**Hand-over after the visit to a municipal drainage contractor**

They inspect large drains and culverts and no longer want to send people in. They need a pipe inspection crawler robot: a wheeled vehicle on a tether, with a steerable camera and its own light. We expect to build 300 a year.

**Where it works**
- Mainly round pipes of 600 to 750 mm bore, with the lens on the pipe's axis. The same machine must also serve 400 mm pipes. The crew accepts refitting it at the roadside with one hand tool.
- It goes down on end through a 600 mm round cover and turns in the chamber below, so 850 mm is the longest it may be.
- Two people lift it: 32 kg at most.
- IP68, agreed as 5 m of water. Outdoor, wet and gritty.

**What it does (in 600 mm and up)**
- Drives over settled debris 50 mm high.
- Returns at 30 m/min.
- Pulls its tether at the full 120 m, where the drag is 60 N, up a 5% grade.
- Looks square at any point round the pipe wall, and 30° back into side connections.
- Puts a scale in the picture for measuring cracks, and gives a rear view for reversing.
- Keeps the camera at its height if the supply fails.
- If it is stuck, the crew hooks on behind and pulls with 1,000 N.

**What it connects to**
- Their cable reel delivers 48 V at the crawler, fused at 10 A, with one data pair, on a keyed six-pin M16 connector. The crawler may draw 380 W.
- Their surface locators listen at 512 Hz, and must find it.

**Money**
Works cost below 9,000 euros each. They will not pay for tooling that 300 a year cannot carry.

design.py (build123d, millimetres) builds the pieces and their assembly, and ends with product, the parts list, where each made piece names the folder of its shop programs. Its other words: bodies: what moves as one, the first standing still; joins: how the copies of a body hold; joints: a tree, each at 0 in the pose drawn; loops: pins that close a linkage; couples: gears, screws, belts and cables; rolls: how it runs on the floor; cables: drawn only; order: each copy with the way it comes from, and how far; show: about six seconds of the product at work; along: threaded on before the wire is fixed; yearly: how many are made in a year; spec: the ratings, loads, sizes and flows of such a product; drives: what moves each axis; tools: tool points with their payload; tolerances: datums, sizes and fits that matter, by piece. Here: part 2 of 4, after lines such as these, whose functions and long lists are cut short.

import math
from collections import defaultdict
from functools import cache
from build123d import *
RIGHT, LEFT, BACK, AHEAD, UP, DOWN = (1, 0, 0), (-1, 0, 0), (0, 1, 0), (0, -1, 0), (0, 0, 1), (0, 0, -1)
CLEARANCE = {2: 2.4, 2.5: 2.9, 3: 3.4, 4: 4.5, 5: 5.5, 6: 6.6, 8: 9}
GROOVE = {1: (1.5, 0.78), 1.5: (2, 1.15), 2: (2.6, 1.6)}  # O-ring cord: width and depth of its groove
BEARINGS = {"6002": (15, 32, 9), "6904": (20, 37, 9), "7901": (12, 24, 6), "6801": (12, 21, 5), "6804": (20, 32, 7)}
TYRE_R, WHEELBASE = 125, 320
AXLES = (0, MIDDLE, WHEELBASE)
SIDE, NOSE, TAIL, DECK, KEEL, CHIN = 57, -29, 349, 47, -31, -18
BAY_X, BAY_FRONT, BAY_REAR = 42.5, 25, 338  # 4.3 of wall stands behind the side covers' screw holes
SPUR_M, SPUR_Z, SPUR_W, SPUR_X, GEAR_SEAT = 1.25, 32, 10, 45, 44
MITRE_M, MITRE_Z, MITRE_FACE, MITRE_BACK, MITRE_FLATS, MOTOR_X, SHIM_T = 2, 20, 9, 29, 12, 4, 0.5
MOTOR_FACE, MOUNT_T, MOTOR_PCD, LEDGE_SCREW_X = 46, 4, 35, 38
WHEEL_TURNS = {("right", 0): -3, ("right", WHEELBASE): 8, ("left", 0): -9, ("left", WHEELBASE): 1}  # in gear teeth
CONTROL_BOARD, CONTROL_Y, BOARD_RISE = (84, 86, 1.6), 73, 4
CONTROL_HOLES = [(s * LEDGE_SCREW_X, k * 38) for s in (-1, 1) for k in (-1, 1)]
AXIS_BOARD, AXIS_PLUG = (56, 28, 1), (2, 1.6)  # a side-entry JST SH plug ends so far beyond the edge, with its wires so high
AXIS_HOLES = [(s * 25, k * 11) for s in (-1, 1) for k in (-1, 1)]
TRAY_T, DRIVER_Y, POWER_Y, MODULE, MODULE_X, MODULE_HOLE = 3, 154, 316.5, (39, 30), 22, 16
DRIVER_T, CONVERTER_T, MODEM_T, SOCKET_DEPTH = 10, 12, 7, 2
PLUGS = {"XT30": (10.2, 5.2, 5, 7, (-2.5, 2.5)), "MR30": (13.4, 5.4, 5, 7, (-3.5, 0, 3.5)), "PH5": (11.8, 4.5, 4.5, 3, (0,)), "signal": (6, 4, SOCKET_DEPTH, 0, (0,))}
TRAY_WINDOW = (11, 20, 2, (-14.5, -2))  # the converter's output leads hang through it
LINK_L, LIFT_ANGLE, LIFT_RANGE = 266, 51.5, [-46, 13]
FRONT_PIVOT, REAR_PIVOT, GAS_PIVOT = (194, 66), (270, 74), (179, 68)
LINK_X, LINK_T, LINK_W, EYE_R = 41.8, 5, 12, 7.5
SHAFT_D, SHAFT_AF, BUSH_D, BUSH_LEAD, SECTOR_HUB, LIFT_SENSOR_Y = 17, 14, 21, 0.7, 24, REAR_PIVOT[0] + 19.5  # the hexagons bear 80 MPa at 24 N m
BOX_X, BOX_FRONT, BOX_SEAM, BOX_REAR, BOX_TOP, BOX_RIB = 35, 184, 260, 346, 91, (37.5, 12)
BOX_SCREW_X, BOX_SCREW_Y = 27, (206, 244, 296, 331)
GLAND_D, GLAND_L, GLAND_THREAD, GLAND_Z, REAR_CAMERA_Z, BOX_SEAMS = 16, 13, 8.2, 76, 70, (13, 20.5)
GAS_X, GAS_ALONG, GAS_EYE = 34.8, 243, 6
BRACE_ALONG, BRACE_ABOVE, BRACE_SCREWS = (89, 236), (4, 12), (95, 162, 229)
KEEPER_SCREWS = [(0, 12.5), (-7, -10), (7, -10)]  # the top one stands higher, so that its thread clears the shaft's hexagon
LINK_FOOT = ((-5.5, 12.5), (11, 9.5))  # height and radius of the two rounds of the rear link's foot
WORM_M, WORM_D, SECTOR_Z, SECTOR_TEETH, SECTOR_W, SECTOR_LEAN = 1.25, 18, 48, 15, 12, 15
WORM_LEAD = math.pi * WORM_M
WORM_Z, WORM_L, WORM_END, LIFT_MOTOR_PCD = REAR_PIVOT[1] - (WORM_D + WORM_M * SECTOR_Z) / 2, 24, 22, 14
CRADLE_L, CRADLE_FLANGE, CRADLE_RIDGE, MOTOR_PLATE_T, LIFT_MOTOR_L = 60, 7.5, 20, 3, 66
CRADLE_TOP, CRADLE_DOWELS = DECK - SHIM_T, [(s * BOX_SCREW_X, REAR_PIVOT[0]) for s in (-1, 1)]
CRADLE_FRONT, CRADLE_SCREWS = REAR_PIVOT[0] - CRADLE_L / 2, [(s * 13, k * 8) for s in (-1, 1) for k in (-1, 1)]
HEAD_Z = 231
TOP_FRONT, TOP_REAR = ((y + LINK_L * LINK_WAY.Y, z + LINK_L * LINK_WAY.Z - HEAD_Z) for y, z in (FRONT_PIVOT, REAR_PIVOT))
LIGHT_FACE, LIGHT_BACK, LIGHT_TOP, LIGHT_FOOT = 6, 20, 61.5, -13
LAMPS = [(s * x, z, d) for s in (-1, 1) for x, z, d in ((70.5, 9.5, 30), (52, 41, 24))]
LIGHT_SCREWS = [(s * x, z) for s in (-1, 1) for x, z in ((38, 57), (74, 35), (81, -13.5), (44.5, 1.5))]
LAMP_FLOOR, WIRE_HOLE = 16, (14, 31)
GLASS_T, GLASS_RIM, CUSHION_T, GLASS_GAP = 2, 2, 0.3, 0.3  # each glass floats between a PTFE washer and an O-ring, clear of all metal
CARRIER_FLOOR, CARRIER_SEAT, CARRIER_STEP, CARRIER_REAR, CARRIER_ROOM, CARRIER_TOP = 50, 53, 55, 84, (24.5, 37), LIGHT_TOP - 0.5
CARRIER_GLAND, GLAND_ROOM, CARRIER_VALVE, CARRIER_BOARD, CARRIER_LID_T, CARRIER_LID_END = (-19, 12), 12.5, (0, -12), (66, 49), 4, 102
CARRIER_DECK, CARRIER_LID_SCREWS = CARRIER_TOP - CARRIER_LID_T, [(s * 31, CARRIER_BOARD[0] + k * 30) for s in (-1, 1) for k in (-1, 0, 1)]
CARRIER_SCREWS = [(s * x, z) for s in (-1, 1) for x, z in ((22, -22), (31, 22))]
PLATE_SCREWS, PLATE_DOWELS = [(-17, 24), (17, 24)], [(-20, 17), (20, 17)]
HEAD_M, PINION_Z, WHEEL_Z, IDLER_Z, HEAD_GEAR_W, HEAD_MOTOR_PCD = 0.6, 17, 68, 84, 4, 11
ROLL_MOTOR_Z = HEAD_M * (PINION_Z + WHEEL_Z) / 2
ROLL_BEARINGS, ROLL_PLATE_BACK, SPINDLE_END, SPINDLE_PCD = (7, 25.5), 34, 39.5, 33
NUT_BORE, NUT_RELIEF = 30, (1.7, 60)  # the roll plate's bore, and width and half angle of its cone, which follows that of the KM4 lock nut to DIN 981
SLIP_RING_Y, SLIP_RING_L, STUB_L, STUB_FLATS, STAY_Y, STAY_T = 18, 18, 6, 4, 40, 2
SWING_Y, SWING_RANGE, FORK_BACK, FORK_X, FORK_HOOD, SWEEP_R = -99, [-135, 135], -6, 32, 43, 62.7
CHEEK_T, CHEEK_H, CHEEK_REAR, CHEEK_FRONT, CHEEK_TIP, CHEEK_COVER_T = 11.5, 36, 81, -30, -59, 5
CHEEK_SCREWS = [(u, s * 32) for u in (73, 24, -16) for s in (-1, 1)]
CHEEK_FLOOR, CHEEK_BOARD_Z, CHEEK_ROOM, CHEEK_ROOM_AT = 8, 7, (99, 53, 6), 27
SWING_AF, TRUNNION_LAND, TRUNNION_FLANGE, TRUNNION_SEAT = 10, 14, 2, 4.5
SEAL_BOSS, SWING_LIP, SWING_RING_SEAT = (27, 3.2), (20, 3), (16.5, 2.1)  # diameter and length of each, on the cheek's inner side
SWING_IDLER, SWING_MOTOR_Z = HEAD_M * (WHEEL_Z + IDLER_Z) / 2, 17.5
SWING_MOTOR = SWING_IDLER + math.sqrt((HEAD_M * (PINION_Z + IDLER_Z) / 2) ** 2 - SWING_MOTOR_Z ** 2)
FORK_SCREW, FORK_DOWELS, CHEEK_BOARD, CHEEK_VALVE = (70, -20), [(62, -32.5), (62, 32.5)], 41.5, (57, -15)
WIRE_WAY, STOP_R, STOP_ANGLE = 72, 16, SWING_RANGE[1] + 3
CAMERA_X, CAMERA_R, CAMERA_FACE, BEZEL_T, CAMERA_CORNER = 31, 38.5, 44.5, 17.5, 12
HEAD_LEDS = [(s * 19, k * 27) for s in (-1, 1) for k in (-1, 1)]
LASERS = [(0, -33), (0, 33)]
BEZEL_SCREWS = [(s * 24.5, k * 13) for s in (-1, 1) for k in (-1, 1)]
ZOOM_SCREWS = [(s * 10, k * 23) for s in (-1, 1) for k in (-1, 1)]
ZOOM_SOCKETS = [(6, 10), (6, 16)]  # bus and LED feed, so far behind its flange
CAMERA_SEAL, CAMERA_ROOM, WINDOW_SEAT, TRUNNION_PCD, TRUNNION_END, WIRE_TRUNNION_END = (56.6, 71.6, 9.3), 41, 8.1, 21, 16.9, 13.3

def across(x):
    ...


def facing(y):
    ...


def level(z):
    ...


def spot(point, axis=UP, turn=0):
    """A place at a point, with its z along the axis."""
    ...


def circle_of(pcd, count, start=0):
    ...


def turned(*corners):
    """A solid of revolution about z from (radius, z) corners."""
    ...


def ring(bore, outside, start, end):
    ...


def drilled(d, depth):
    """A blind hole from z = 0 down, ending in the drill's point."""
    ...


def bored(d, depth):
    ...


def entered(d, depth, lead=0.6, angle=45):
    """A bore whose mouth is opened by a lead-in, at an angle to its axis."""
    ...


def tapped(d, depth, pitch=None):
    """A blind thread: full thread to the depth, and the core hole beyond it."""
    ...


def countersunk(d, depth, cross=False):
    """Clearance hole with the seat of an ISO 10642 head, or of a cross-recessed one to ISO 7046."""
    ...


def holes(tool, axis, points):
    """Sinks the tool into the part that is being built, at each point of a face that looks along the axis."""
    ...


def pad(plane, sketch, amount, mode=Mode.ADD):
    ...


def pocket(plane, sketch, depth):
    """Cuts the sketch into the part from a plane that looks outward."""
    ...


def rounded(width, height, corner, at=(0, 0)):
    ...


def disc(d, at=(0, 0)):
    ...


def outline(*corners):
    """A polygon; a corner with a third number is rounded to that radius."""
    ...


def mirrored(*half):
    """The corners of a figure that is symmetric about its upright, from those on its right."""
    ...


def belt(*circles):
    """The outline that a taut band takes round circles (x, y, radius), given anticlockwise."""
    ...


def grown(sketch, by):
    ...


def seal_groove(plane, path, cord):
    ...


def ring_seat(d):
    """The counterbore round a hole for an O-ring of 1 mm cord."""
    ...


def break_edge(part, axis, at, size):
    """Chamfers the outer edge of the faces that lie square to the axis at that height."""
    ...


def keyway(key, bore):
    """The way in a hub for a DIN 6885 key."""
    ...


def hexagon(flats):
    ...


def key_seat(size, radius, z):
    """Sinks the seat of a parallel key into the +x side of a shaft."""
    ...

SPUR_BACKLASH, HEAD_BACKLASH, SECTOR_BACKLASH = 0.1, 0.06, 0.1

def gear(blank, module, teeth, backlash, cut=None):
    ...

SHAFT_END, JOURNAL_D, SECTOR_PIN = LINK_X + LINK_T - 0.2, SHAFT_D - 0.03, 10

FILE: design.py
def sector_blank():
    """Its middle lies on +x, and its rim is hollowed to the worm."""
    tip, half, apart = WORM_M * (SECTOR_Z / 2 + 1.6), math.radians(180 * SECTOR_TEETH / SECTOR_Z), REAR_PIVOT[1] - WORM_Z
    fan = outline((0, -SECTOR_HUB / 2), (1.2 * tip * math.cos(half), -1.2 * tip * math.sin(half)), (2 * tip, 0), (1.2 * tip * math.cos(half), 1.2 * tip * math.sin(half)), (0, SECTOR_HUB / 2)) & disc(2 * tip)
    with BuildPart() as part:
        pad(level(-SECTOR_W / 2), fan, SECTOR_W)
        Torus(apart, WORM_D / 2 - WORM_M, mode=Mode.SUBTRACT)
        pad(level(-SECTOR_W / 2), disc(SECTOR_HUB), SECTOR_W + 8)
        holes(entered(SHAFT_D, SECTOR_W + 8, 0.5), UP, [(0, 0, SECTOR_W / 2 + 8)])
        holes(bored(5, SECTOR_HUB), RIGHT, [(SECTOR_HUB / 2, 0, SECTOR_PIN)])
    return part.part


def sector_gap(z):
    """The gap on +x that the worm's thread sweeps out of the wheel at a height."""
    pitch, worm, slope, wind = WORM_M * SECTOR_Z / 2, WORM_D / 2, math.tan(math.radians(20)), WORM_LEAD / math.tau
    deepest, flanks = math.sqrt((worm + 1.25 * WORM_M) ** 2 - z * z), []
    for side in (-1, 1):
        points = []
        for u in (6.6 + (deepest - 6.6) * k / 5 for k in range(6)):
            r = math.hypot(u, z)
            along = wind * math.atan2(z, u) + side * (WORM_LEAD / 4 + SECTOR_BACKLASH / 2 - (r - worm) * slope)
            touch = (u - worm) / (wind * z / r ** 2 + side * slope * u / r)
            points.append(Vector(pitch + worm - u, touch, z).rotate(Axis.Z, math.degrees((along - touch) / pitch)))
        scale_to_root = (pitch + worm - deepest) / math.hypot(points[-1].X, points[-1].Y)
        flanks.append([*points[:-1], Vector(points[-1].X * scale_to_root, points[-1].Y * scale_to_root, z)])
    a, b = flanks
    return Wire([Edge.make_spline(a), Edge.make_line(a[-1], b[-1]), Edge.make_spline(b[::-1]), Edge.make_line(b[0], a[0])])


def make_worm_sector():
    """Throated, so that it touches the worm along a line."""
    gap = Solid.make_loft([sector_gap((SECTOR_W / 2 + 0.1) * k / 3) for k in range(-3, 4)])
    with BuildPart() as part:
        add(sector_blank())
        with PolarLocations(0, SECTOR_TEETH + 1, -180 * SECTOR_TEETH / SECTOR_Z, 360 * SECTOR_TEETH / SECTOR_Z, endpoint=True):
            add(gap, mode=Mode.SUBTRACT)
    return part.part


WORM_ROOT, WORM_TIP, WORM_SET, WORM_CHAMFER = WORM_D / 2 - 1.25 * WORM_M, WORM_D / 2 + WORM_M, 4 - WORM_END, 3
WORM_GROOVE = WORM_LEAD / 2 - 2.5 * WORM_M * math.tan(math.radians(20))


def worm_blank():
    half, end = WORM_L / 2, WORM_END + 5.8
    journal = [(7.2, half), (7.2, WORM_END), (6, WORM_END), (6, end - 0.4), (5.6, end)]
    return turned((3, -end), *[(r, -z) for r, z in journal[::-1]], (WORM_TIP, WORM_CHAMFER - half), (WORM_TIP, half - WORM_CHAMFER), *journal, (0, end), (0, 10.1 - WORM_END), (3, 9 - WORM_END))


def make_worm():
    """Single start, right hand, self-locking; a groove's middle lies on +x at z = 0."""
    spread = (WORM_TIP + 0.3 - WORM_ROOT) * math.tan(math.radians(20)) + WORM_GROOVE / 2
    section = Face(Wire.make_polygon([(WORM_ROOT, 0, -WORM_GROOVE / 2), (WORM_TIP + 0.3, 0, -spread), (WORM_TIP + 0.3, 0, spread), (WORM_ROOT, 0, WORM_GROOVE / 2)]))
    turn = Solid.sweep(section, Wire([Edge.make_helix(WORM_LEAD, WORM_LEAD, WORM_ROOT)]), is_frenet=True)
    with BuildPart() as part:
        add(worm_blank())
        for k in range(-4, 4):
            add(turn.moved(Location((0, 0, k * WORM_LEAD))), mode=Mode.SUBTRACT)
        holes(bored(4, 6), LEFT, [(-7.2, 0, WORM_SET)])
    return part.part


def make_worm_cradle():
    """Hangs under the lid, on the lift housing's two dowels. One bore takes both angular contact bearings and holds the worm's grease."""
    seat = CRADLE_TOP - WORM_Z
    with BuildPart() as part:
        pad(Plane.XY, outline(*mirrored((16, -13.5), (16, seat - CRADLE_FLANGE), (BOX_X, seat - CRADLE_FLANGE), (BOX_X, seat), (CRADLE_RIDGE, seat), (CRADLE_RIDGE, seat + 3))), CRADLE_L)
        holes(entered(24, CRADLE_L / 2 + WORM_END + BEARINGS["7901"][2] + SHIM_T, 0.4), DOWN, [(0, 0, 0)])
        holes(bored(20, CRADLE_L - 1), DOWN, [(0, 0, 0)])
        pocket(Plane((0, seat + 3, CRADLE_L / 2), RIGHT, BACK), rounded(18, 2 * WORM_END, 3.2), 8)
        holes(tapped(3, 6), DOWN, [(u, v, 0) for u, v in CRADLE_SCREWS])
        holes(bored(CLEARANCE[4], CRADLE_FLANGE), BACK, [(s * BOX_SCREW_X, seat, y - CRADLE_FRONT) for s in (-1, 1) for y in BOX_SCREW_Y[1:3]])
        hole, slot = [(x, seat, y - CRADLE_FRONT) for x, y in CRADLE_DOWELS]  # one dowel locates, the other only clocks
        holes(entered(4.02, CRADLE_FLANGE, 0.4), BACK, [hole])
        pocket(Plane(slot, RIGHT, BACK), rounded(6, 4.04, 2.02), CRADLE_FLANGE)
    return part.part


def make_cradle_shim():
    """A pair is chosen from 0.3 to 0.7, with the lid on the bench, for 0.08 to 0.15 of backlash at the sector."""
    return plate(12, CRADLE_L, SHIM_T, (CLEARANCE[4], [(0, y - REAR_PIVOT[0]) for y in (*BOX_SCREW_Y[1:3], REAR_PIVOT[0])]))


def make_motor_block():
    """Its spigot centres the motor in the cradle and holds the front bearing."""
    spigot = MOTOR_PLATE_T + CRADLE_L / 2 - WORM_END - BEARINGS["7901"][2]
    with BuildPart() as part:
        pad(Plane.XY, rounded(32, 27, 4), MOTOR_PLATE_T)
        pad(Plane.XY, disc(23.96), spigot)
        holes(bored(20, spigot - MOTOR_PLATE_T), UP, [(0, 0, spigot)])
        holes(bored(8, MOTOR_PLATE_T), UP, [(0, 0, MOTOR_PLATE_T)])
        holes(countersunk(2, MOTOR_PLATE_T), UP, [(u, v, MOTOR_PLATE_T) for u, v in circle_of(LIFT_MOTOR_PCD, 3, 90)])
        holes(bored(CLEARANCE[3], MOTOR_PLATE_T), UP, [(u, v, MOTOR_PLATE_T) for u, v in CRADLE_SCREWS])
    return part.part


def upright(u, v):
    """A point that stands so on the raised rear link, in the link's own axes."""
    a = math.radians(LIFT_ANGLE)
    return -u * math.cos(a) + v * math.sin(a), u * math.sin(a) + v * math.cos(a)


LINK_HEX_TURN = 90 - LIFT_ANGLE + SECTOR_LEAN
BRACE_LINE = sum(BRACE_ABOVE) / 2


def make_rear_link():
    """x runs from the shaft to the top pivot; the bar is set back so that it folds over the front link."""
    with BuildPart() as part:
        with BuildSketch():
            add(belt(*[(*upright(0, v), r) for v, r in LINK_FOOT]))
            add(outline((8, -0.5), (GAS_ALONG - 16, -0.5), (GAS_ALONG, -5.5), (LINK_L, -EYE_R + 0.5), (LINK_L, EYE_R - 0.5), (GAS_ALONG - 4, 12.5), (8, 12.5)))
            add(disc(2 * EYE_R, (LINK_L, 0)))
        extrude(amount=LINK_T)
        pocket(level(LINK_T), Rot(0, 0, LINK_HEX_TURN) * hexagon(SHAFT_AF), LINK_T)
        holes(bored(10, LINK_T), UP, [(LINK_L, 0, LINK_T)])
        holes(bored(4, LINK_T), UP, [(GAS_ALONG, 0, LINK_T)])
        holes(bored(3, LINK_T), UP, [(*upright(u, v), LINK_T) for u, v in KEEPER_SCREWS])
        holes(bored(CLEARANCE[3], LINK_T), UP, [(x, BRACE_LINE, LINK_T) for x in BRACE_SCREWS])
    return part.part


def make_front_link():
    with BuildPart() as part:
        with BuildSketch():
            add([rounded(LINK_L, LINK_W, 0, (LINK_L / 2, 0)), disc(2 * EYE_R), disc(2 * EYE_R, (LINK_L, 0))])
        extrude(amount=LINK_T)
        holes(bored(10, LINK_T), UP, [(0, 0, LINK_T), (LINK_L, 0, LINK_T)])
    return part.part


KEEPER_T, TOP_BAR_T = 2, 4
TOP_BAR_L = math.dist(TOP_FRONT, TOP_REAR)


def make_link_keeper():
    with BuildPart() as part:
        pad(Plane.XY, belt(*[(u, v, 4) for u, v in KEEPER_SCREWS]), KEEPER_T)
        holes(bored(CLEARANCE[3], KEEPER_T), UP, [(u, v, KEEPER_T) for u, v in KEEPER_SCREWS])
        holes(bored(CLEARANCE[5], KEEPER_T), UP, [(0, 0, KEEPER_T)])
    return part.part


def make_top_bar():
    with BuildPart() as part:
        pad(Plane.XY, rounded(TOP_BAR_L + 14, 14, 7, (TOP_BAR_L / 2, 0)), TOP_BAR_T)
        holes(bored(8.2, TOP_BAR_T), UP, [(0, 0, TOP_BAR_T), (TOP_BAR_L, 0, TOP_BAR_T)])
    return part.part


def make_pivot_bush():
    """Its bore closes by 0.08 when it is pressed in; its flange is trapped between the link and the pivot's wall."""
    flange = LINK_X - BOX_X - 0.1
    return turned((4.08, -flange), (6.5, -flange), (7, -flange + 0.5), (7, 0), (5.04, 0), (5.04, LINK_T - 0.6), (4.7, LINK_T - 0.1), (4.08, LINK_T - 0.1))


def make_brace():
    """A tray between the rear links; it roofs the folded lift."""
    (start, end), (low, high) = BRACE_ALONG, BRACE_ABOVE
    middle = ((start + end) / 2, 0)
    with BuildPart() as part:
        pad(level(low), rounded(end - start, 2 * LINK_X, 2, middle), high - low)
        pad(level(low), rounded(end - start - 12, 2 * LINK_X - 20, 6.5, middle), high - low - 2, Mode.SUBTRACT)
        chamfer(part.faces().sort_by(Axis.Z)[0].inner_wires()[0].edges(), 2.5)
        for s, way in ((1, BACK), (-1, AHEAD)):
            holes(tapped(3, 6), way, [(x, s * LINK_X, BRACE_LINE) for x in BRACE_SCREWS])
    return part.part


def gas_eye():
    with BuildPart() as part:
        pad(across(0.1 - GAS_EYE / 2), disc(9) - disc(5.06), GAS_EYE - 0.2)
    return part.part


def make_gas_rod():
    with BuildPart() as part:
        add(turned((0, 3.5), (2.8, 3.5), (2.8, 9), (4, 9), (4, 12), (2, 12), (2, 94), (4.5, 94), (4.5, 100), (0, 100)))
        add(gas_eye())
    return part.part


def make_gas_cylinder():
    with BuildPart() as part:
        crimps = [p for z in (-112, -126) for p in ((6, z + 0.8), (5.4, z), (6, z - 0.8))]
        add(turned((0, -3.5), (2.8, -3.5), (2.8, -26), (6, -29), *crimps, (6, -137), (5, -138), (2.04, -138), (2.04, -133), (4.55, -133), (4.55, -52), (0, -52)))
        add(gas_eye())
    return part.part


# ---------------------------------------------------------------- light plate and roll drive

def light_outline():
    (x, z, _), (ear_x, ear_z) = LAMPS[2], LIGHT_SCREWS[6]
    with BuildSketch() as sketch:
        add(belt((x, z - 0.5, z - 0.5 - LIGHT_FOOT), (47, LIGHT_TOP - 24, 24), (-47, LIGHT_TOP - 24, 24), (-x, z - 0.5, z - 0.5 - LIGHT_FOOT)))
        add([disc(11, (ear_x, ear_z)), disc(11, (-ear_x, ear_z)), disc(2 * BOX_X)])
        fillet([v for v in sketch.vertices() if v.Y < -4 and (abs(abs(v.X) - 32.5) < 1 or abs(math.dist((abs(v.X), v.Y), (ear_x, ear_z)) - 5.5) < 0.01 and abs(math.dist((abs(v.X), v.Y), (x, z - 0.5)) - z + 0.5 + LIGHT_FOOT) < 0.01)], 4.5)
    return sketch.sketch


def carrier_room(by=0):
    r, top = CARRIER_ROOM
    return belt((0, 0, r + by), (r - 6.5, top - 6.5, 6.5 + by), (6.5 - r, top - 6.5, 6.5 + by))


LIGHT_HUB_D, LIGHT_HUB_END = 38, -1
# The O-ring runs round all four lamps and their wire channel, inside the screws
LAMP_RUN = [LAMPS[0][:2], LAMPS[1][:2], (LAMPS[1][0] + 8, WIRE_HOLE[1]), (LAMPS[3][0] - 8, WIRE_HOLE[1]), LAMPS[3][:2], LAMPS[2][:2]]


def wire_channel(half_width):
    return [belt((*a, half_width), (*b, half_width)) for a, b in zip(LAMP_RUN, LAMP_RUN[1:])]


@cache
def lamp_seal_path():
    bend = 6
    with BuildSketch() as sketch:
        add([disc(d + 2 * GLASS_RIM + 3 + 2 * bend, (x, z)) for x, z, d in LAMPS] + wire_channel(6 + bend))
        offset(amount=-bend)
    return sketch.sketch


def cover_outline():
    """Open below the hub, so that the cover lifts off behind the fork."""
    slot = LIGHT_HUB_D + 0.6
    with BuildSketch() as sketch:
        add(light_outline())
        add([disc(slot), rounded(slot, 2 * BOX_X, 0, (0, -BOX_X))], mode=Mode.SUBTRACT)
        fillet(sketch.vertices().sort_by(Axis.Y)[:2], 2)
    return sketch.sketch


def board_room(plane, room, seat):
    """Sinks the room of an axis board, which lies on a pad in each corner."""
    pocket(plane, room, seat)
    floor = room - [rounded(12, 10, 2.5, (u + math.copysign(3.5, u), v + math.copysign(2.5, v))) for u, v in AXIS_HOLES]
    pocket(plane, grown(grown(floor, -2.2), 2.2), seat + 1)


def make_light_housing():
    with BuildPart() as part:
        pad(facing(LIGHT_BACK), light_outline(), LIGHT_BACK - LIGHT_FACE)
        pad(facing(LIGHT_FACE), disc(LIGHT_HUB_D), LIGHT_FACE - LIGHT_HUB_END)
        # Lamp pockets, wire channel, groove and the roll joint's seats
        for x, z, d in LAMPS:
            holes(bored(d - 0.5, LAMP_FLOOR - LIGHT_FACE), AHEAD, [(x, LIGHT_FACE, z)])
        for channel in wire_channel(3.2):
            pocket(facing(LIGHT_FACE), channel, LAMP_FLOOR - LIGHT_FACE)
        seal_groove(facing(LIGHT_FACE), lamp_seal_path(), 1.5)
        holes(tapped(3, 7), AHEAD, [(x, LIGHT_FACE, z) for x, z in LIGHT_SCREWS])
        holes(entered(32, 4), AHEAD, [(0, LIGHT_HUB_END, 0)])
        holes(entered(26.6, 2.1, 0.3), AHEAD, [(0, LIGHT_HUB_END + 4, 0)])
        holes(entered(32, LIGHT_BACK - ROLL_BEARINGS[0]), BACK, [(0, LIGHT_BACK, 0)])
        holes(bored(24.4, LIGHT_BACK), BACK, [(0, LIGHT_BACK, 0)])
        holes(bored(6, LIGHT_BACK - LAMP_FLOOR + 1), BACK, [(WIRE_HOLE[0], LIGHT_BACK, WIRE_HOLE[1])])
        holes(tapped(3, 8.8), BACK, [(x, LIGHT_BACK, z) for x, z in CARRIER_SCREWS])
        holes(tapped(3, 8.8), BACK, [(x, LIGHT_BACK, z) for x, z in PLATE_SCREWS])
        holes(drilled(3, 6), BACK, [(x, LIGHT_BACK, z) for x, z in PLATE_DOWELS])
    return part.part


GLASS_SEAT = LIGHT_FACE - CUSHION_T - GLASS_T - GLASS_GAP


def make_light_cover():
    with BuildPart() as part:
        pad(facing(LIGHT_FACE), cover_outline(), LIGHT_FACE)
        break_edge(part, Axis.Y, 0, 0.6)
        for x, z, d in LAMPS:
            holes(entered(d - 1, LIGHT_FACE, 1.8), AHEAD, [(x, 0, z)])
            holes(bored(d + 2 * GLASS_RIM + 0.5, LIGHT_FACE - GLASS_SEAT), BACK, [(x, LIGHT_FACE, z)])
            holes(ring(d + 0.5, d + 2 * GLASS_RIM + 0.5, GLASS_GAP - GROOVE[1.5][1], 0), BACK, [(x, GLASS_SEAT, z)])
        holes(countersunk(3, LIGHT_FACE, cross=True), AHEAD, [(x, 0, z) for x, z in LIGHT_SCREWS])
    return part.part


def make_reflector(d):
    depth = LAMP_FLOOR - LIGHT_FACE - 1.7
    return turned((4, 0), (9, 0), (d / 2 - 0.4, depth / 2), (d / 2 - 0.4, depth), (d / 2 - 1.2, depth), (d / 2 - 4, depth / 2.2), (4, 1))


def make_roll_plate():
    """Holds the rear bearing and the roll motor; the gears run in its front."""
    seat = ROLL_BEARINGS[1]
    with BuildPart() as part:
        pad(facing(ROLL_PLATE_BACK), carrier_room(-0.5), ROLL_PLATE_BACK - LIGHT_BACK)
        pocket(facing(LIGHT_BACK), disc(43.4) + disc(17, (0, ROLL_MOTOR_Z)), seat - LIGHT_BACK)
        holes(bored(32, 7.2), AHEAD, [(0, seat, 0)])
        holes(entered(NUT_BORE, 2, *NUT_RELIEF), BACK, [(0, ROLL_PLATE_BACK, 0)])
        holes(bored(5.1, 3), AHEAD, [(0, seat, ROLL_MOTOR_Z)])
        holes(countersunk(2, 3), AHEAD, [(u, seat, ROLL_MOTOR_Z) for u, _ in circle_of(HEAD_MOTOR_PCD, 2)])
        holes(bored(16.2, ROLL_PLATE_BACK - seat - 3), BACK, [(0, ROLL_PLATE_BACK, ROLL_MOTOR_Z)])
        for d, points in ((CLEARANCE[3], PLATE_SCREWS), (7, [WIRE_HOLE])):
            holes(bored(d, ROLL_PLATE_BACK - LIGHT_BACK), AHEAD, [(x, LIGHT_BACK, z) for x, z in points])
        holes(drilled(3.02, 6), AHEAD, [(x, LIGHT_BACK, z) for x, z in PLATE_DOWELS])
    return part.part


CARRIER_BAY = rounded(AXIS_BOARD[0] + 6, 2 * CARRIER_ROOM[0], 6.5)
CARRIER_BAY_PLANE, CARRIER_SLOT = Plane((0, CARRIER_BOARD[0], CARRIER_DECK), BACK, UP), 28


def make_carrier():
    (y, z), r = TOP_REAR, CARRIER_ROOM[0]
    with BuildPart() as part:
        pad(across(-BOX_X), outline((LIGHT_BACK, -BOX_X), (CARRIER_STEP - 10, -BOX_X), (CARRIER_STEP, 10 - BOX_X), (CARRIER_STEP, 11, 8.5), (CARRIER_REAR, 11, 3), (CARRIER_REAR, z - 9, 8.5), (y + 9, z - 9, 8), (y + 9, CARRIER_TOP, 8), (LIGHT_BACK, CARRIER_TOP)), 2 * BOX_X)
        pad(facing(2 * y), outline(*mirrored((BOX_X, -BOX_X, BOX_X - 0.5), (BOX_X, CARRIER_TOP))), 2 * y, Mode.INTERSECT)
        # The gland sits in a notch beside the motor, far forward and low, where the cable's span changes least with the lift
        pocket(Plane((0, CARRIER_REAR, 0), LEFT, BACK), rounded(60, 60, GLAND_ROOM, (30 - GLAND_ROOM - CARRIER_GLAND[0], CARRIER_GLAND[1] + GLAND_ROOM - 30)), CARRIER_REAR - CARRIER_STEP)
        # Gear room, motor room, and the board's bay with the slots that the plugs come up through
        pocket(facing(LIGHT_BACK), carrier_room(), CARRIER_FLOOR - LIGHT_BACK)
        pocket(facing(LIGHT_BACK), outline(*[(u, v, 8.5) for u, v in ((-8.5, ROLL_MOTOR_Z - 8.5), (r, ROLL_MOTOR_Z - 8.5), (r, CARRIER_ROOM[1]), (-8.5, CARRIER_ROOM[1]))]), CARRIER_REAR - 5 - LIGHT_BACK)
        seal_groove(facing(LIGHT_BACK), carrier_room(2.2), 1.5)
        pocket(level(CARRIER_TOP), rounded(2 * SIDE, CARRIER_LID_END, 0, (0, CARRIER_LID_END / 2)), CARRIER_LID_T)
        board_room(CARRIER_BAY_PLANE, CARRIER_BAY, CARRIER_DECK - CARRIER_BOARD[1])
        for s in (-1, 1):
            pocket(CARRIER_BAY_PLANE, rounded(38, 8.5, 4.25, (-6, s * (r - 4.25))), CARRIER_DECK - CARRIER_SLOT)
        pocket(CARRIER_BAY_PLANE, rounded(17, r, 4.25, (4.5, r / 2)), CARRIER_DECK - CARRIER_SLOT)
        seal_groove(CARRIER_BAY_PLANE, grown(CARRIER_BAY, 2), 1.5)
        holes(tapped(2, 3.6), UP, [(v, CARRIER_BOARD[0] + u, CARRIER_BOARD[1]) for u, v in AXIS_HOLES])
        holes(tapped(3, 6.8), UP, [(u, v, CARRIER_DECK) for u, v in CARRIER_LID_SCREWS])
        holes(bored(CLEARANCE[3], CARRIER_STEP - LIGHT_BACK), AHEAD, [(x, LIGHT_BACK, v) for x, v in CARRIER_SCREWS])
        holes(bored(6, CARRIER_REAR - CARRIER_SEAT), BACK, [(x, CARRIER_REAR, v) for x, v in CARRIER_SCREWS])
        holes(tapped(GLAND_D, GLAND_THREAD), BACK, [(CARRIER_GLAND[0], CARRIER_STEP, CARRIER_GLAND[1])])
        holes(bored(10, CARRIER_STEP - CARRIER_FLOOR), BACK, [(CARRIER_VALVE[0], CARRIER_STEP, CARRIER_VALVE[1])])
        for s, way in ((1, RIGHT), (-1, LEFT)):
            holes(tapped(6, 12.6), way, [(s * BOX_X, *TOP_FRONT), (s * BOX_X, *TOP_REAR)])
    return part.part


def make_carrier_lid():
    """Goes on last, when all the head's leads are plugged in."""
    with BuildPart() as part:
        pad(level(CARRIER_DECK), rounded(2 * BOX_X, CARRIER_LID_END - LIGHT_BACK - 0.4, 1, (0, (CARRIER_LID_END + LIGHT_BACK) / 2)), CARRIER_LID_T)
        holes(countersunk(3, CARRIER_LID_T), UP, [(u, v, CARRIER_TOP) for u, v in CARRIER_LID_SCREWS])
    return part.part


def make_slip_ring_stay():
    """Its fork holds the flats of the slip ring's stub, and lets the stub float."""
    with BuildPart() as part:
        for x, z in PLATE_SCREWS:
            pad(Plane.XY, belt((0, 0, 6), (x, z, 4)), STAY_T)
        pocket(level(STAY_T), rounded(STUB_FLATS + 0.1, 12, 0, (0, -2)), STAY_T)
        holes(bored(CLEARANCE[3], STAY_T), UP, [(x, z, STAY_T) for x, z in PLATE_SCREWS])
    return part.part


def make_slip_ring():
    return turned((0, 0), (6.2, 0), (6.2, SLIP_RING_L), (2.55, SLIP_RING_L), (2.55, SLIP_RING_L - 3), (4, SLIP_RING_L - 3), (4, 2), (0, 2))


def make_slip_ring_stub():
    """Its drum runs in the capsule; the fixed leads come out of its end."""
    with BuildPart() as part:
        add([ring(0, 7.9, 2.05, SLIP_RING_L - 3.05), ring(0, 5, 3, SLIP_RING_L + 0.05)])
        pad(level(SLIP_RING_L + 0.05), disc(7) & rounded(STUB_FLATS, 8, 0), STUB_L)
    return part.part


ROLL_KEY, ROLL_KEY_Y, ROLL_LAND_D = (2, 8), 20.5, 24


def spindle_blank():
    first, thread = ROLL_BEARINGS[0], ROLL_BEARINGS[1] + 7
    return turned((5, FORK_BACK - 5), (7.5, FORK_BACK - 5), (7.985, FORK_BACK - 4.4), (7.985, FORK_BACK - 3.2), (6.83, FORK_BACK - 3.2), (6.83, FORK_BACK - 1.2), (7.985, FORK_BACK - 1.2), (7.985, FORK_BACK), (20.5, FORK_BACK), (20.5, FORK_BACK + 3),
                  (ROLL_LAND_D / 2, FORK_BACK + 3), (ROLL_LAND_D / 2, first - 1.5), (11.4, first), (10, first), (10, thread - 1.5), (9.3, thread - 1.5), (9.3, thread + 0.5), (10, thread + 0.5), (10, SPINDLE_END - 0.7), (9.3, SPINDLE_END), (6.25, SPINDLE_END), (6.25, SLIP_RING_Y), (5, SLIP_RING_Y))


def make_roll_spindle():
    with BuildPart() as part:
        add(spindle_blank())
        key_seat(ROLL_KEY, 10, ROLL_KEY_Y)
        holes(countersunk(3, 3), UP, [(u, v, FORK_BACK + 3) for u, v in circle_of(SPINDLE_PCD, 4, 45)])
    return part.part


def head_gear_blank(teeth, bore, hub=0, start=0, end=0):
    r, tip = bore / 2, HEAD_M * (teeth / 2 + 1)
    hubs = [(tip, 0), (tip, HEAD_GEAR_W)]
    hubs = [(hub / 2, start), (hub / 2, 0)] * bool(start) + hubs + [(hub / 2, HEAD_GEAR_W), (hub / 2, HEAD_GEAR_W + end)] * bool(end)
    mouth = [(r, start + 0.5), (r + 0.5, start)] if bore > 12 else [(r, start)]
    return turned(*mouth, *hubs, (r, HEAD_GEAR_W + end))


ROLL_GEAR_Y = ROLL_BEARINGS[1] - 0.5 - HEAD_GEAR_W
HEAD_GEARS = {"roll": (WHEEL_Z, 20.02, 23.6, ROLL_BEARINGS[0] + 7 - ROLL_GEAR_Y, 0.5), "swing": (WHEEL_Z, SWING_AF - 0.2, 14.6, -0.5), "idler": (IDLER_Z, 4.03, 9, -0.4, 1), "pinion": (PINION_Z, 1.9)}

def make_roll_gear():
    return gear(head_gear_blank(*HEAD_GEARS["roll"]), HEAD_M, WHEEL_Z, HEAD_BACKLASH, keyway(ROLL_KEY, 20))


def make_swing_gear():
    return gear(head_gear_blank(*HEAD_GEARS["swing"]), HEAD_M, WHEEL_Z, HEAD_BACKLASH, hexagon(SWING_AF) + disc(3.98, (-STOP_R, 0)))


def make_swing_idler():
    return gear(head_gear_blank(*HEAD_GEARS["idler"]), HEAD_M, IDLER_Z, HEAD_BACKLASH)


def flatted(d):
    """A round with the 0.5 deep flat of a gearmotor's shaft on +x."""
    return disc(d) & rounded(d, d, 0, (-0.5, 0))


PINION_BORE = flatted(3.04)


def make_head_pinion():
    return gear(head_gear_blank(*HEAD_GEARS["pinion"]), HEAD_M, PINION_Z, HEAD_BACKLASH, PINION_BORE)


def make_motor_shaft(d, flat, end):
    with BuildPart() as part:
        add(ring(0, d, -7.9, flat))
        pad(level(flat), flatted(d), end - flat)
    return part.part


# ---------------------------------------------------------------- fork and camera

def make_fork_base():
    motor = (SWING_Y + SWING_MOTOR, SWING_MOTOR_Z)
    half = [(FORK_BACK, 22, 5), (-24, FORK_HOOD, 5), (-40, FORK_HOOD, 8), (-60, 30)]
    with BuildPart() as part:
        pad(across(-FORK_X), outline(*half, *[(c[0], -c[1], *c[2:]) for c in half[::-1]]) & rounded(92, 100, 0) - disc(2 * SWEEP_R, (SWING_Y, 0)), 2 * FORK_X)
        pad(facing(0), rounded(2 * FORK_X, 2 * FORK_HOOD, 6), -SWING_Y, Mode.INTERSECT)
        # Motor bore and the wires' way to the spindle
        holes(bored(16.2, 2 * FORK_X), RIGHT, [(FORK_X, *motor)])
        pocket(across(FORK_X), belt((*motor, 5.3), (SWING_Y + WIRE_WAY, 0, 5.3)), FORK_X + 6)
        holes(entered(16, 5.5), BACK, [(0, FORK_BACK, 0)])
        holes(bored(10, FORK_BACK - SWING_Y - WIRE_WAY), BACK, [(0, FORK_BACK, 0)])
        holes(tapped(3, 5.8), BACK, [(u, FORK_BACK, v) for u, v in circle_of(SPINDLE_PCD, 4, 45)])
        for s, way in ((1, RIGHT), (-1, LEFT)):
            holes(tapped(3, 8.8), way, [(s * FORK_X, SWING_Y + u, v) for u, v in [FORK_SCREW, *CHEEK_SCREWS[:2]]])
            holes(drilled(3, 6), way, [(s * FORK_X, SWING_Y + u, v) for u, v in FORK_DOWELS])
    return part.part


CHEEK_POCKET = rounded(*CHEEK_ROOM, (CHEEK_ROOM_AT, 0))
WIRE_SEAL_PATH = belt((SWING_MOTOR, SWING_MOTOR_Z, 8.85), (WIRE_WAY, 0, 6.4))
TIP_T = 9


def stop_track():
    """The swing gear's pin runs in it; its ends keep a hand from winding up the camera's leads."""
    with BuildSketch() as sketch:
        SlotArc(Edge.make_circle(STOP_R, start_angle=180 - STOP_ANGLE, end_angle=180 + STOP_ANGLE), 4.6)
    return sketch.sketch


def cheek(up):
    """x runs back from the swing axis and z outward; up is 1 if y points up, -1 if down."""
    motor = (SWING_MOTOR, up * SWING_MOTOR_Z)
    with BuildPart() as part:
        run_out = CHEEK_FRONT - 3
        pad(Plane.XY, outline((run_out, -CHEEK_H), (run_out, CHEEK_H), (CHEEK_TIP, CHEEK_H, 6), (CHEEK_TIP, -CHEEK_H, 6)), TIP_T)
        chamfer([e for e in part.faces().sort_by(Axis.Z)[-1].edges() if e.center().X < run_out - 0.1], 1)
        pad(Plane.XY, rounded(3, 2 * CHEEK_H, 0, (run_out + 1.5, 0)), TIP_T)
        pad(Plane.XY, outline((CHEEK_REAR, -CHEEK_H, 5), (CHEEK_REAR, CHEEK_H, 5), (CHEEK_FRONT, CHEEK_H), (CHEEK_FRONT, -CHEEK_H)), CHEEK_T)
        pad(Plane.XY, disc(SEAL_BOSS[0]), -SEAL_BOSS[1])  # it enters the camera's side and holds a lip seal with an O-ring behind it
        holes(turned((0, 0), (1.38, 0), (0, -1.38)), UP, [(run_out, s * (CHEEK_H + 0.4), TIP_T) for s in (-1, 1)])  # where the chamfer runs out
        for s in (-1, 1):
            pocket(level(TIP_T), rounded(13, 28, 3.2, (CHEEK_FRONT - 12, s * 16.5)), 4)
        # Gear or board room, bearing seat and fixings
        pocket(level(CHEEK_T), CHEEK_POCKET, CHEEK_T - CHEEK_FLOOR)
        seal_groove(level(CHEEK_T), grown(CHEEK_POCKET, 1.9), 1)
        holes(bored(21, 5), UP, [(0, 0, CHEEK_FLOOR)])
        holes(bored(18, 5.3), UP, [(0, 0, CHEEK_FLOOR)])
        holes(entered(*SWING_LIP, 0.4), DOWN, [(0, 0, -SEAL_BOSS[1])])
        holes(entered(*SWING_RING_SEAT, 0.3), DOWN, [(0, 0, SWING_LIP[1] - SEAL_BOSS[1])])
        holes(bored(TRUNNION_LAND + 0.4, CHEEK_FLOOR), UP, [(0, 0, CHEEK_FLOOR)])
        holes(countersunk(3, CHEEK_FLOOR), UP, [(FORK_SCREW[0], up * FORK_SCREW[1], CHEEK_FLOOR)])
        holes(bored(CLEARANCE[3], CHEEK_T), UP, [(u, v, CHEEK_T) for u, v in CHEEK_SCREWS[:2]])
        holes(tapped(3, 7.8), UP, [(u, v, CHEEK_T) for u, v in CHEEK_SCREWS[2:]])
        holes(drilled(3.02, 6), DOWN, [(u, v, 0) for u, v in FORK_DOWELS])
        holes(ring_seat(6.6), DOWN, [(FORK_SCREW[0], up * FORK_SCREW[1], 0)])
        if up < 0:
            holes(bored(16.2, CHEEK_FLOOR - 3), DOWN, [(*motor, 0)])
            holes(ring_seat(18.8), DOWN, [(*motor, 0)])
            holes(bored(5.1, 3), UP, [(*motor, CHEEK_FLOOR)])
            holes(countersunk(2, 3), UP, [(motor[0], motor[1] + v, CHEEK_FLOOR) for _, v in circle_of(HEAD_MOTOR_PCD, 2, 90)])
            holes(drilled(3.98, 5.5), UP, [(SWING_IDLER, 0, CHEEK_FLOOR)])
            pocket(level(CHEEK_FLOOR), stop_track(), 2.5)
        else:
            holes(bored(11, CHEEK_FLOOR), UP, [(*motor, CHEEK_FLOOR)])
            pad(Plane.XY, grown(WIRE_SEAL_PATH, GROOVE[1][0] / 2) - grown(WIRE_SEAL_PATH, -GROOVE[1][0] / 2), GROOVE[1][1], Mode.SUBTRACT)
            board_room(Plane((CHEEK_BOARD, 0, CHEEK_FLOOR)), rounded(AXIS_BOARD[0] + 2, AXIS_BOARD[1] + 2, 3.5), CHEEK_FLOOR - CHEEK_BOARD_Z)
            holes(tapped(2, 3.6), UP, [(CHEEK_BOARD + u, v, CHEEK_BOARD_Z) for u, v in AXIS_HOLES])
    return part.part


def make_left_cheek():
    return cheek(-1)


def make_right_cheek():
    return cheek(1)


COVER_RIDGE, COVER_SLOPE, COVER_NOTCH = -21.5, 22, 2


def cheek_cover(up):
    t = CHEEK_COVER_T
    slope = Plane((COVER_RIDGE, 0, t), z_dir=(-math.sin(math.radians(COVER_SLOPE)), 0, math.cos(math.radians(COVER_SLOPE))), x_dir=BACK)
    with BuildPart() as part:
        pad(Plane.XY, outline((CHEEK_REAR, -CHEEK_H, 5), (CHEEK_REAR, CHEEK_H, 5), (CHEEK_FRONT, CHEEK_H), (CHEEK_FRONT, -CHEEK_H)), t)
        split(bisect_by=slope, keep=Keep.BOTTOM)
        for s in (-1, 1):
            pocket(slope, rounded(28, 3.4, 1.7, (s * 17, 4.4)), 1)
        pad(level(t), disc(42), 2.5)
        pad(level(t), belt((69, up * 19, 8), (63, up * 15, 9)), 2.5)
        break_edge(part, Axis.Z, t + 2.5, 1)
        for u, v in CHEEK_SCREWS:
            pocket(level(t), belt((u, v, 3.6), (u, 1.5 * v, 3.6)), COVER_NOTCH)
        for (back, v), (front, _) in zip(CHEEK_SCREWS, CHEEK_SCREWS[2:]):
            pocket(level(t), rounded(back - front - 10, 12, 3.2, ((back + front) / 2, v + math.copysign(6, v))), COVER_NOTCH)
        holes(bored(CLEARANCE[3], t), UP, [(u, v, t) for u, v in CHEEK_SCREWS])
        pad(Plane.XY, CHEEK_POCKET, 3, Mode.SUBTRACT)
        holes(bored(34, t + 1.3), DOWN, [(0, 0, 0)])
        holes(bored(10, t), UP, [(CHEEK_VALVE[0], up * CHEEK_VALVE[1], t)])
    return part.part


def make_left_cheek_cover():
    return cheek_cover(-1)


def make_right_cheek_cover():
    return cheek_cover(1)


TRUNNION_FACE, TRUNNION_LAND_END, WIRE_RING = TRUNNION_FLANGE - TRUNNION_SEAT, 3, FORK_X + CHEEK_FLOOR - CAMERA_X


def trunnion_blank(wires=False):
    """z runs outward from the camera's side; both seals run on its ground land. The one for the wires is short, and its bore is wide and rounded at both mouths."""
    seat, land, start = -TRUNNION_SEAT, TRUNNION_LAND / 2, -TRUNNION_SEAT - 5
    spigot = [(5.5, start), (5.985, start + 0.6), (5.985, start + 1.8), (4.83, start + 1.8), (4.83, start + 3.8), (5.985, start + 3.8), (5.985, seat)]
    root = [*spigot, (13.95, seat), (13.95, TRUNNION_FACE), (land, TRUNNION_FACE), (land, TRUNNION_LAND_END), (land - 0.4, 3.95), (6, 3.95)]
    if wires:
        groove = [(6, WIRE_RING), (5.75, WIRE_RING), (5.75, WIRE_RING + 1.1), (6, WIRE_RING + 1.1)]
        return turned((4, start, 1), *root, *groove, (6, WIRE_TRUNNION_END - 0.3), (5.7, WIRE_TRUNNION_END), (4, WIRE_TRUNNION_END, 1.2))
    return turned((3.25, start), *root, (6, 8.9), (5.7, 9.2), (5.7, 13.7), (4.5, 13.7), (4.5, 14.85), (5.7, 14.85), (5.7, TRUNNION_END), (3.25, TRUNNION_END))


def make_wire_trunnion():
    with BuildPart() as part:
        add(trunnion_blank(wires=True))
        holes(countersunk(2, TRUNNION_FLANGE), UP, [(u, v, TRUNNION_FACE) for u, v in circle_of(TRUNNION_PCD, 4, 45)])
    return part.part


def make_trunnion():
    with BuildPart() as part:
        add(trunnion_blank())
        pad(level(8.9), disc(14) - hexagon(SWING_AF - 0.04), 8, Mode.SUBTRACT)
        holes(countersunk(2, TRUNNION_FLANGE), UP, [(u, v, TRUNNION_FACE) for u, v in circle_of(TRUNNION_PCD, 4, 45)])
    return part.part


CAMERA_SPLIT = BEZEL_T - CAMERA_FACE


def make_camera_housing():
    """Measured from the swing axis."""
    with BuildPart() as part:
        pad(facing(CAMERA_R), rounded(2 * CAMERA_X, 2 * CAMERA_R, CAMERA_CORNER), CAMERA_R - CAMERA_SPLIT)
        pad(across(-CAMERA_X), outline((CAMERA_SPLIT, -CAMERA_R - 1), (0, -CAMERA_R - 1), (CAMERA_R - 0.5, -22, 20), (CAMERA_R - 0.5, 22, 20), (0, CAMERA_R + 1), (CAMERA_SPLIT, CAMERA_R + 1)), 2 * CAMERA_X, Mode.INTERSECT)
        pocket(facing(CAMERA_SPLIT), rounded(CAMERA_ROOM, 66, 6.5), 30)
        pocket(facing(CAMERA_SPLIT), rounded(CAMERA_ROOM, 47, 6.5), 52)
        seal_groove(facing(CAMERA_SPLIT), rounded(*CAMERA_SEAL), 1)
        holes(tapped(2.5, 8.2), AHEAD, [(x, CAMERA_SPLIT, z) for x, z in BEZEL_SCREWS])
        for s, way in ((1, RIGHT), (-1, LEFT)):
            holes(bored(28, TRUNNION_SEAT), way, [(s * CAMERA_X, 0, 0)])
            holes(entered(12, 7, 0.6, 30), way, [(s * (CAMERA_X - TRUNNION_SEAT), 0, 0)])
            holes(tapped(2, 3.6), way, [(s * (CAMERA_X - TRUNNION_SEAT), u, v) for u, v in circle_of(TRUNNION_PCD, 4, 45)])
    return part.part


def window_plate_outline(by=0):
    with BuildSketch() as sketch:
        add([disc(47 + 2 * by), rounded(58 + 2 * by, 36 + 2 * by, 5.5 + by)])
        fillet([v for v in sketch.vertices() if abs(abs(v.Y) - 18 - by) < 0.01 and abs(v.X) < 20], 6 - by)
    return sketch.sketch


def make_bezel():
    """z looks out of the face, which lies at z = 0."""
    with BuildPart() as part:
        with BuildSketch() as sketch:
            add([rounded(2 * CAMERA_X, 2 * CAMERA_R, CAMERA_CORNER), *[disc(21, (0, s * (CAMERA_FACE - 10.5))) for s in (-1, 1)]])
            fillet([v for v in sketch.vertices() if abs(abs(v.Y) - CAMERA_R) < 0.01 and abs(v.X) < 12], 10)
        extrude(amount=-BEZEL_T)
        break_edge(part, Axis.Z, 0, 1.2)
        pocket(Plane.XY, window_plate_outline(0.1), 3)
        for d, depth in ((40, WINDOW_SEAT), (31, BEZEL_T)):
            holes(bored(d, depth), UP, [(0, 0, 0)])
        seal_groove(level(-WINDOW_SEAT), disc(35), 1.5)
        holes(turned((0, 0), (6.3, 0), (5.5, -0.8), (5.5, -10), (2, -10), (2, -BEZEL_T), (0, -BEZEL_T)), UP, [(x, y, 0) for x, y in HEAD_LEDS])
        holes(tapped(14, 8, 1), UP, [(x, y, 0) for x, y in LASERS])
        holes(bored(4, 7.5), DOWN, [(x, y - math.copysign(3, y), -BEZEL_T) for x, y in LASERS])
        holes(bored(CLEARANCE[2.5], BEZEL_T), UP, [(x, y, 0) for x, y in BEZEL_SCREWS])
        holes(ring_seat(5.2), DOWN, [(x, y, -BEZEL_T) for x, y in BEZEL_SCREWS])
        holes(tapped(2.5, 4.8), DOWN, [(x, y, -BEZEL_T) for x, y in ZOOM_SCREWS])
    return part.part


def make_window_plate():
    with BuildPart() as part:
        pad(Plane.XY, window_plate_outline(), -3)
        holes(turned((0, 0), (21.5, 0), (19, -2.5), (19, -3), (0, -3)), UP, [(0, 0, 0)])
        holes(countersunk(2.5, 3), UP, [(x, y, 0) for x, y in BEZEL_SCREWS])
    return part.part


def make_window_ring():
    return turned((17, 0), (19.9, 0), (19.9, 2), (18, 2), (17, 1))


def laser_insert_blank():
    return turned((3.025, -7.5), (6.3, -7.5), (7, -6.8), (7, -0.5), (6.5, 0), (2.025, 0), (2.025, -1), (1.5, -1), (1.5, -2.5), (3.025, -2.5))


def make_laser_insert():
    with BuildPart() as part:
        add(laser_insert_blank())
        holes(drilled(1.8, 1.5), UP, [(u, v, 0) for u, v in circle_of(8.6, 4)])
    return part.part


def make_zoom_block():
    """The lens looks along z; the flange's face lies at z = 0."""
    with BuildPart() as part:
        pad(Plane.XY, rounded(36, 39, 4), -50)
        pad(Plane.XY, rounded(28, 53, 4), -2)
        add(turned((0, 0), (15, 0), (15, 8), (13.5, 8), (12, 6.5), (10, 6.5), (8.5, 5), (7, 5), (4, 6), (0, 6.4)))
        holes(bored(CLEARANCE[2.5], 2), UP, [(x, y, 0) for x, y in ZOOM_SCREWS])
        for x, behind in ZOOM_SOCKETS:
            pocket(Plane((x, 19.5, -behind), RIGHT, BACK), keyed_socket(), SOCKET_DEPTH)
    return part.part


# ---------------------------------------------------------------- boards, trays and standard parts

def plate(width, length, thickness, *patterns):
    with BuildPart() as part:
        pad(Plane.XY, rounded(width, length, 3), thickness)
        for d, points in patterns:
            holes(bored(d, thickness), UP, [(x, y, thickness) for x, y in points])
    return part.part


def pair(x):
    return [(-x, 0), (x, 0)]


def make_control_board():
    return plate(*CONTROL_BOARD, (3.2, CONTROL_HOLES))


def make_axis_board():
    return plate(*AXIS_BOARD, (2.2, AXIS_HOLES))


def make_driver_tray():
    return plate(2 * BAY_X - 1, MODULE[1], TRAY_T, (CLEARANCE[3], pair(LEDGE_SCREW_X)), (3, pair(MODULE_X - MODULE_HOLE)))


def make_power_tray():
    """The tether's leads come up through its slot."""
    with BuildPart() as part:
        add(make_driver_tray())
        pocket(level(TRAY_T), belt((0, 6, 2.5), (0, MODULE[1], 2.5)) + rounded(*TRAY_WINDOW), TRAY_T)
    return part.part


def keyed_socket(kind="signal", tight=0):
    u, v = (size / 2 + tight for size in PLUGS[kind][:2])
    return outline((-u, -v), (u, -v), (u, v), (1.5 - u, v), (-u, v - 1.5))


def make_module(height, sockets):
    """A potted module with keyed sockets."""
    with BuildPart() as part:
        add(plate(*MODULE, height, (CLEARANCE[3], pair(MODULE_HOLE))))
        for kind, *place in sockets.values():
            pocket(Plane(spot(*place)), keyed_socket(kind), PLUGS[kind][2])
    return part.part


def make_plug(kind):
    _, _, inside, outside, _ = PLUGS[kind]
    with BuildPart() as part:
        pad(level(-inside), keyed_socket(kind, 0.01), inside + outside)
        break_edge(part, Axis.Z, -inside, 0.4)
    return part.part


def socket_screw(d, length, head, height, key, kind="cap"):
    r, tip = d / 2, min(0.12 * d, 0.6)
    top = {"cap": [(r, 0), (head / 2, 0), (head / 2, 0.9 * height), (0.45 * head, height), (0, height)],
           "button": [(r, 0), (head / 2, 0), (head / 2, 0.15 * height), (0.45 * head, 0.45 * height), (0.22 * head, height), (0, height)],
           "countersunk": [(r, r - head / 2), (head / 2, 0), (0, 0)], "set": [(r, 0), (0, 0)]}[kind]
    with BuildPart() as part:
        add(turned((0, -length), (r - tip, -length), (r, tip - length), *top))
        pocket(level(height), hexagon(key), 0.55 * (height or d))
    return part.part


def make_cross_screw(length):
    """ISO 7046, M3."""
    with BuildPart() as part:
        add(turned((0, -length), (1.15, -length), (1.5, 0.35 - length), (1.5, -1.65), (2.8, -0.35), (2.8, 0), (0, 0)))
        pocket(Plane.XY, rounded(3.2, 0.8, 0) + rounded(0.8, 3.2, 0), 1.2)
    return part.part


def make_screw(name):
    standard, size = name.split()
    d, length = (float(n) for n in size[1:].split("x"))
    head, key = {2: (3.8, 1.5), 2.5: (4.5, 2), 3: (5.5, 2.5), 4: (7, 3), 5: (8.5, 4), 6: (10, 5), 8: (13, 6)}[d]
    if standard == "ISO10642":
        return socket_screw(d, length, 2.24 * d, 0, 0.65 * d, "countersunk")
    if standard == "ISO7380":
        return socket_screw(d, length, {3: 5.7, 5: 9.5, 8: 14}[d], 0.55 * d, 0.62 * d, "button")
    if standard == "ISO4026":
        return socket_screw(d, length, d, 0, d / 2, "set")
    return socket_screw(d, length, head, d, key)


def make_shoulder_screw(d, shoulder, thread, length):
    """ISO 7379; the origin is the step that seats on the work."""
    head, height = (13, 5.5) if d == 8 else (9, 3.5)
    with BuildPart() as part:
        add(turned((0, -length), (thread / 2 - 0.5, -length), (thread / 2, 0.5 - length), (thread / 2, 0), (d / 2 - 0.01, 0), (d / 2 - 0.01, shoulder), (head / 2, shoulder), (head / 2, shoulder + height - 0.6), (head / 2 - 0.6, shoulder + height), (0, shoulder + height)))
        pocket(level(shoulder + height), hexagon(d / 2), height / 2)
    return part.part


def make_nut(d, flats, height, collar=0):
    with BuildPart() as part:
        pad(Plane.XY, hexagon(flats), height)
        if collar:
            add(turned((0, height), (0.47 * flats, height), (0.4 * flats, height + collar), (0, height + collar)))
        holes(bored(d, height + collar), UP, [(0, 0, height + collar)])
    return part.part


def make_lock_nut():
    with BuildPart() as part:
        add(turned((10, 0), (13, 0), (16, 1.7), (16, 6), (10, 6)))
        for u, v in circle_of(32, 4):
            pocket(level(6), rounded(4, 4, 0, (u, v)), 6)
    return part.part


def make_dowel(d, length):
    return turned((0, 0), (0.4 * d, 0), (d / 2, 0.1 * d), (d / 2, length - 0.1 * d), (0.4 * d, length), (0, length))


def make_bearing_ring(name, outer):
    bore, outside, width = BEARINGS[name]
    inner, rim = (bore + share * (outside - bore) for share in (0.32, 0.7))
    if not outer:
        return ring(bore, inner, 0, width)
    shield = [(rim / 2, 0), (rim / 2, 0.3), (inner / 2 + 0.25, 0.3)]
    return turned((outside / 2, 0), *shield, *[(r, width - z) for r, z in shield[::-1]], (outside / 2, width))


def make_o_ring(bore, cord):
    with BuildPart() as part:
        Torus((bore + cord) / 2, cord / 2)
    return part.part


def make_cord_seal(path, cord):
    wire = path.faces()[0].outer_wire()
    with BuildPart() as part:
        with BuildSketch(Plane(wire @ 0, z_dir=wire % 0)):
            Circle(cord / 2)
        sweep(path=wire)
    return part.part


def make_lip_seal(shaft, outside, width):
    """Its open side, at z = width, faces the water, whose pressure closes the lip."""
    r = shaft / 2
    return turned((outside / 2, width), (outside / 2, 0), (r + 0.4, 0), (r - 0.15, width / 2), (r + 0.6, width - 0.6), (r + 1.4, width - 0.6), (r + 1.4, 1.2), (outside / 2 - 1.2, 1.2), (outside / 2 - 1.2, width))


def make_snap_ring(groove, outside, thickness):
    with BuildPart() as part:
        pad(level(0.05), disc(outside) - disc(groove) - rounded(outside, 2, 0, (-outside / 2, 0)), thickness)
    return part.part


def make_e_clip():
    with BuildPart() as part:
        pad(Plane.XY, disc(18.5) - disc(9) - rounded(12, 7.6, 0, (6, 0)), 1.1)
    return part.part


def bulkhead(thread, length, flats, height, *nose, bore=0):
    """A fitting that screws into a wall at z = 0: thread below, hexagon and nose above."""
    with BuildPart() as part:
        add(ring(0, thread, -length, 0))
        pad(Plane.XY, hexagon(flats), height)
        add(turned((0, height), *nose, (0, nose[-1][1])))
        if bore:
            holes(bored(bore, nose[-1][1] + length), UP, [(0, 0, nose[-1][1])])
    return part.part


def make_tether_socket():
    with BuildPart() as part:
        add(bulkhead(16, 14, 24, 5, (11, 5), (11, 20), (10, 21)))
        holes(bored(16, 10), UP, [(0, 0, 21)])
        for u, v in [(0, 0), *circle_of(8, 5)]:
            pad(level(11), disc(1.5, (u, v)), 7)
        pad(level(11), rounded(2.5, 2, 0, (0, -7.5)), 9)
    return part.part


def make_led_star():
    return turned((0, 0), (10, 0), (10, 1.6), (2.6, 1.6), (2.6, 2.6), (1.8, 3.8), (0, 4.3))


def make_lift_sensor():
    with BuildPart() as part:
        pad(Plane.XY, rounded(12, 14, 1.5), 11)
    return part.part


# ---------------------------------------------------------------- where each copy stands, and the order of assembly

PLACES, BODIES, JOINS, JOINTS, COUPLES, LOOPS, DRIVES, WHEELS = defaultdict(list), defaultdict(list, frame=[]), [], [], [], [], [], []
CHASSIS = Location((0, 0, TYRE_R))
HEAD = CHASSIS * Pos(0, 0, HEAD_Z)
CAMERA = HEAD * Pos(0, SWING_Y, 0)
SIDES = {"right": CHASSIS, "left": CHASSIS * Pos(0, WHEELBASE, 0) * Rot(0, 0, 180)}


def point(place, local=(0, 0, 0)):
    return [round(v, 3) for v in (place * Pos(*local)).position]


def heading(place, local=UP):
    return [round(v, 5) for v in (place * Pos(*local)).position - place.position]


def fit(name, place, body):
    PLACES[name].append(place)
    BODIES[body].append(f"{name}-{len(PLACES[name])}")
    return BODIES[body][-1]


class Steps(list):
    """Steps of assembly. A piece comes from its own +z unless `way` (in its own axes) says otherwise."""

    def __init__(self, body="frame"):
        self.body = body

    def move(self, copies, place, way=UP, travel=40, path=None):
        if path:
            self.append({"put": copies, "path": [heading(place, leg) for leg in path]})
        else:
            self.append({"put": copies, "from": heading(place, way), "travel": travel} if self else {"put": copies})

    def put(self, name, place, way=UP, travel=40, body=None, join=None, path=None):
        copy = fit(name, place, body or self.body)
        self.move([copy], place, way, travel, path)
        if join:
            JOINS.append([copy, *join])
        return copy

    def many(self, name, place, points, way=UP, travel=40, join=None):
        copies = [fit(name, place * Pos(*p), self.body) for p in points]
        self.move(copies, place, way, travel)
        JOINS.extend([copy, *join] for copy in copies if join)
        return copies

    def unit(self, fixed, moving, place, bodies, way=UP, travel=40, other=None):
        """The two parts of a bought unit that moves."""
        copies = [fit(fixed, place, bodies[0]), fit(moving, other or place, bodies[1])]
        self.move(copies, place, way, travel)
        return copies

    def bearing(self, size, place, bodies, way=UP, travel=40):
        return self.unit(f"Bearing {size} outer ring", f"Bearing {size} inner ring", place, bodies, way, travel)

    def group(self, name, steps, place, way=UP, travel=60, path=None):
        self.append({"group": name, "steps": list(steps)})
        self.move([f"@{name}"], place, way, travel, path)


def hinge(name, on, place, axis=RIGHT, moves=None, **words):
    JOINTS.append({"name": name, "type": "hinge", "on": on, "moves": moves or name, "at": point(place), "axis": list(axis), **words})


def mesh(follows, drive, ratio, *between):
    COUPLES.append({"follows": follows, "drive": drive, "ratio": ratio, "between": list(between)})


def up(z):
    return Pos(0, 0, z)


def key_at(place, size, radius, z):
    return place * Pos(radius - 0.6 * size[0], 0, z)


def wheel_name(side, y):
    return f"{side} {('front', 'middle', 'rear')[AXLES.index(y if side == 'right' else WHEELBASE - y)]} wheel"


def axle_at(side, y):
    return SIDES[side] * spot((0, y, 0), RIGHT, WHEEL_TURNS.get((side, y), 0) * 360 / SPUR_Z)
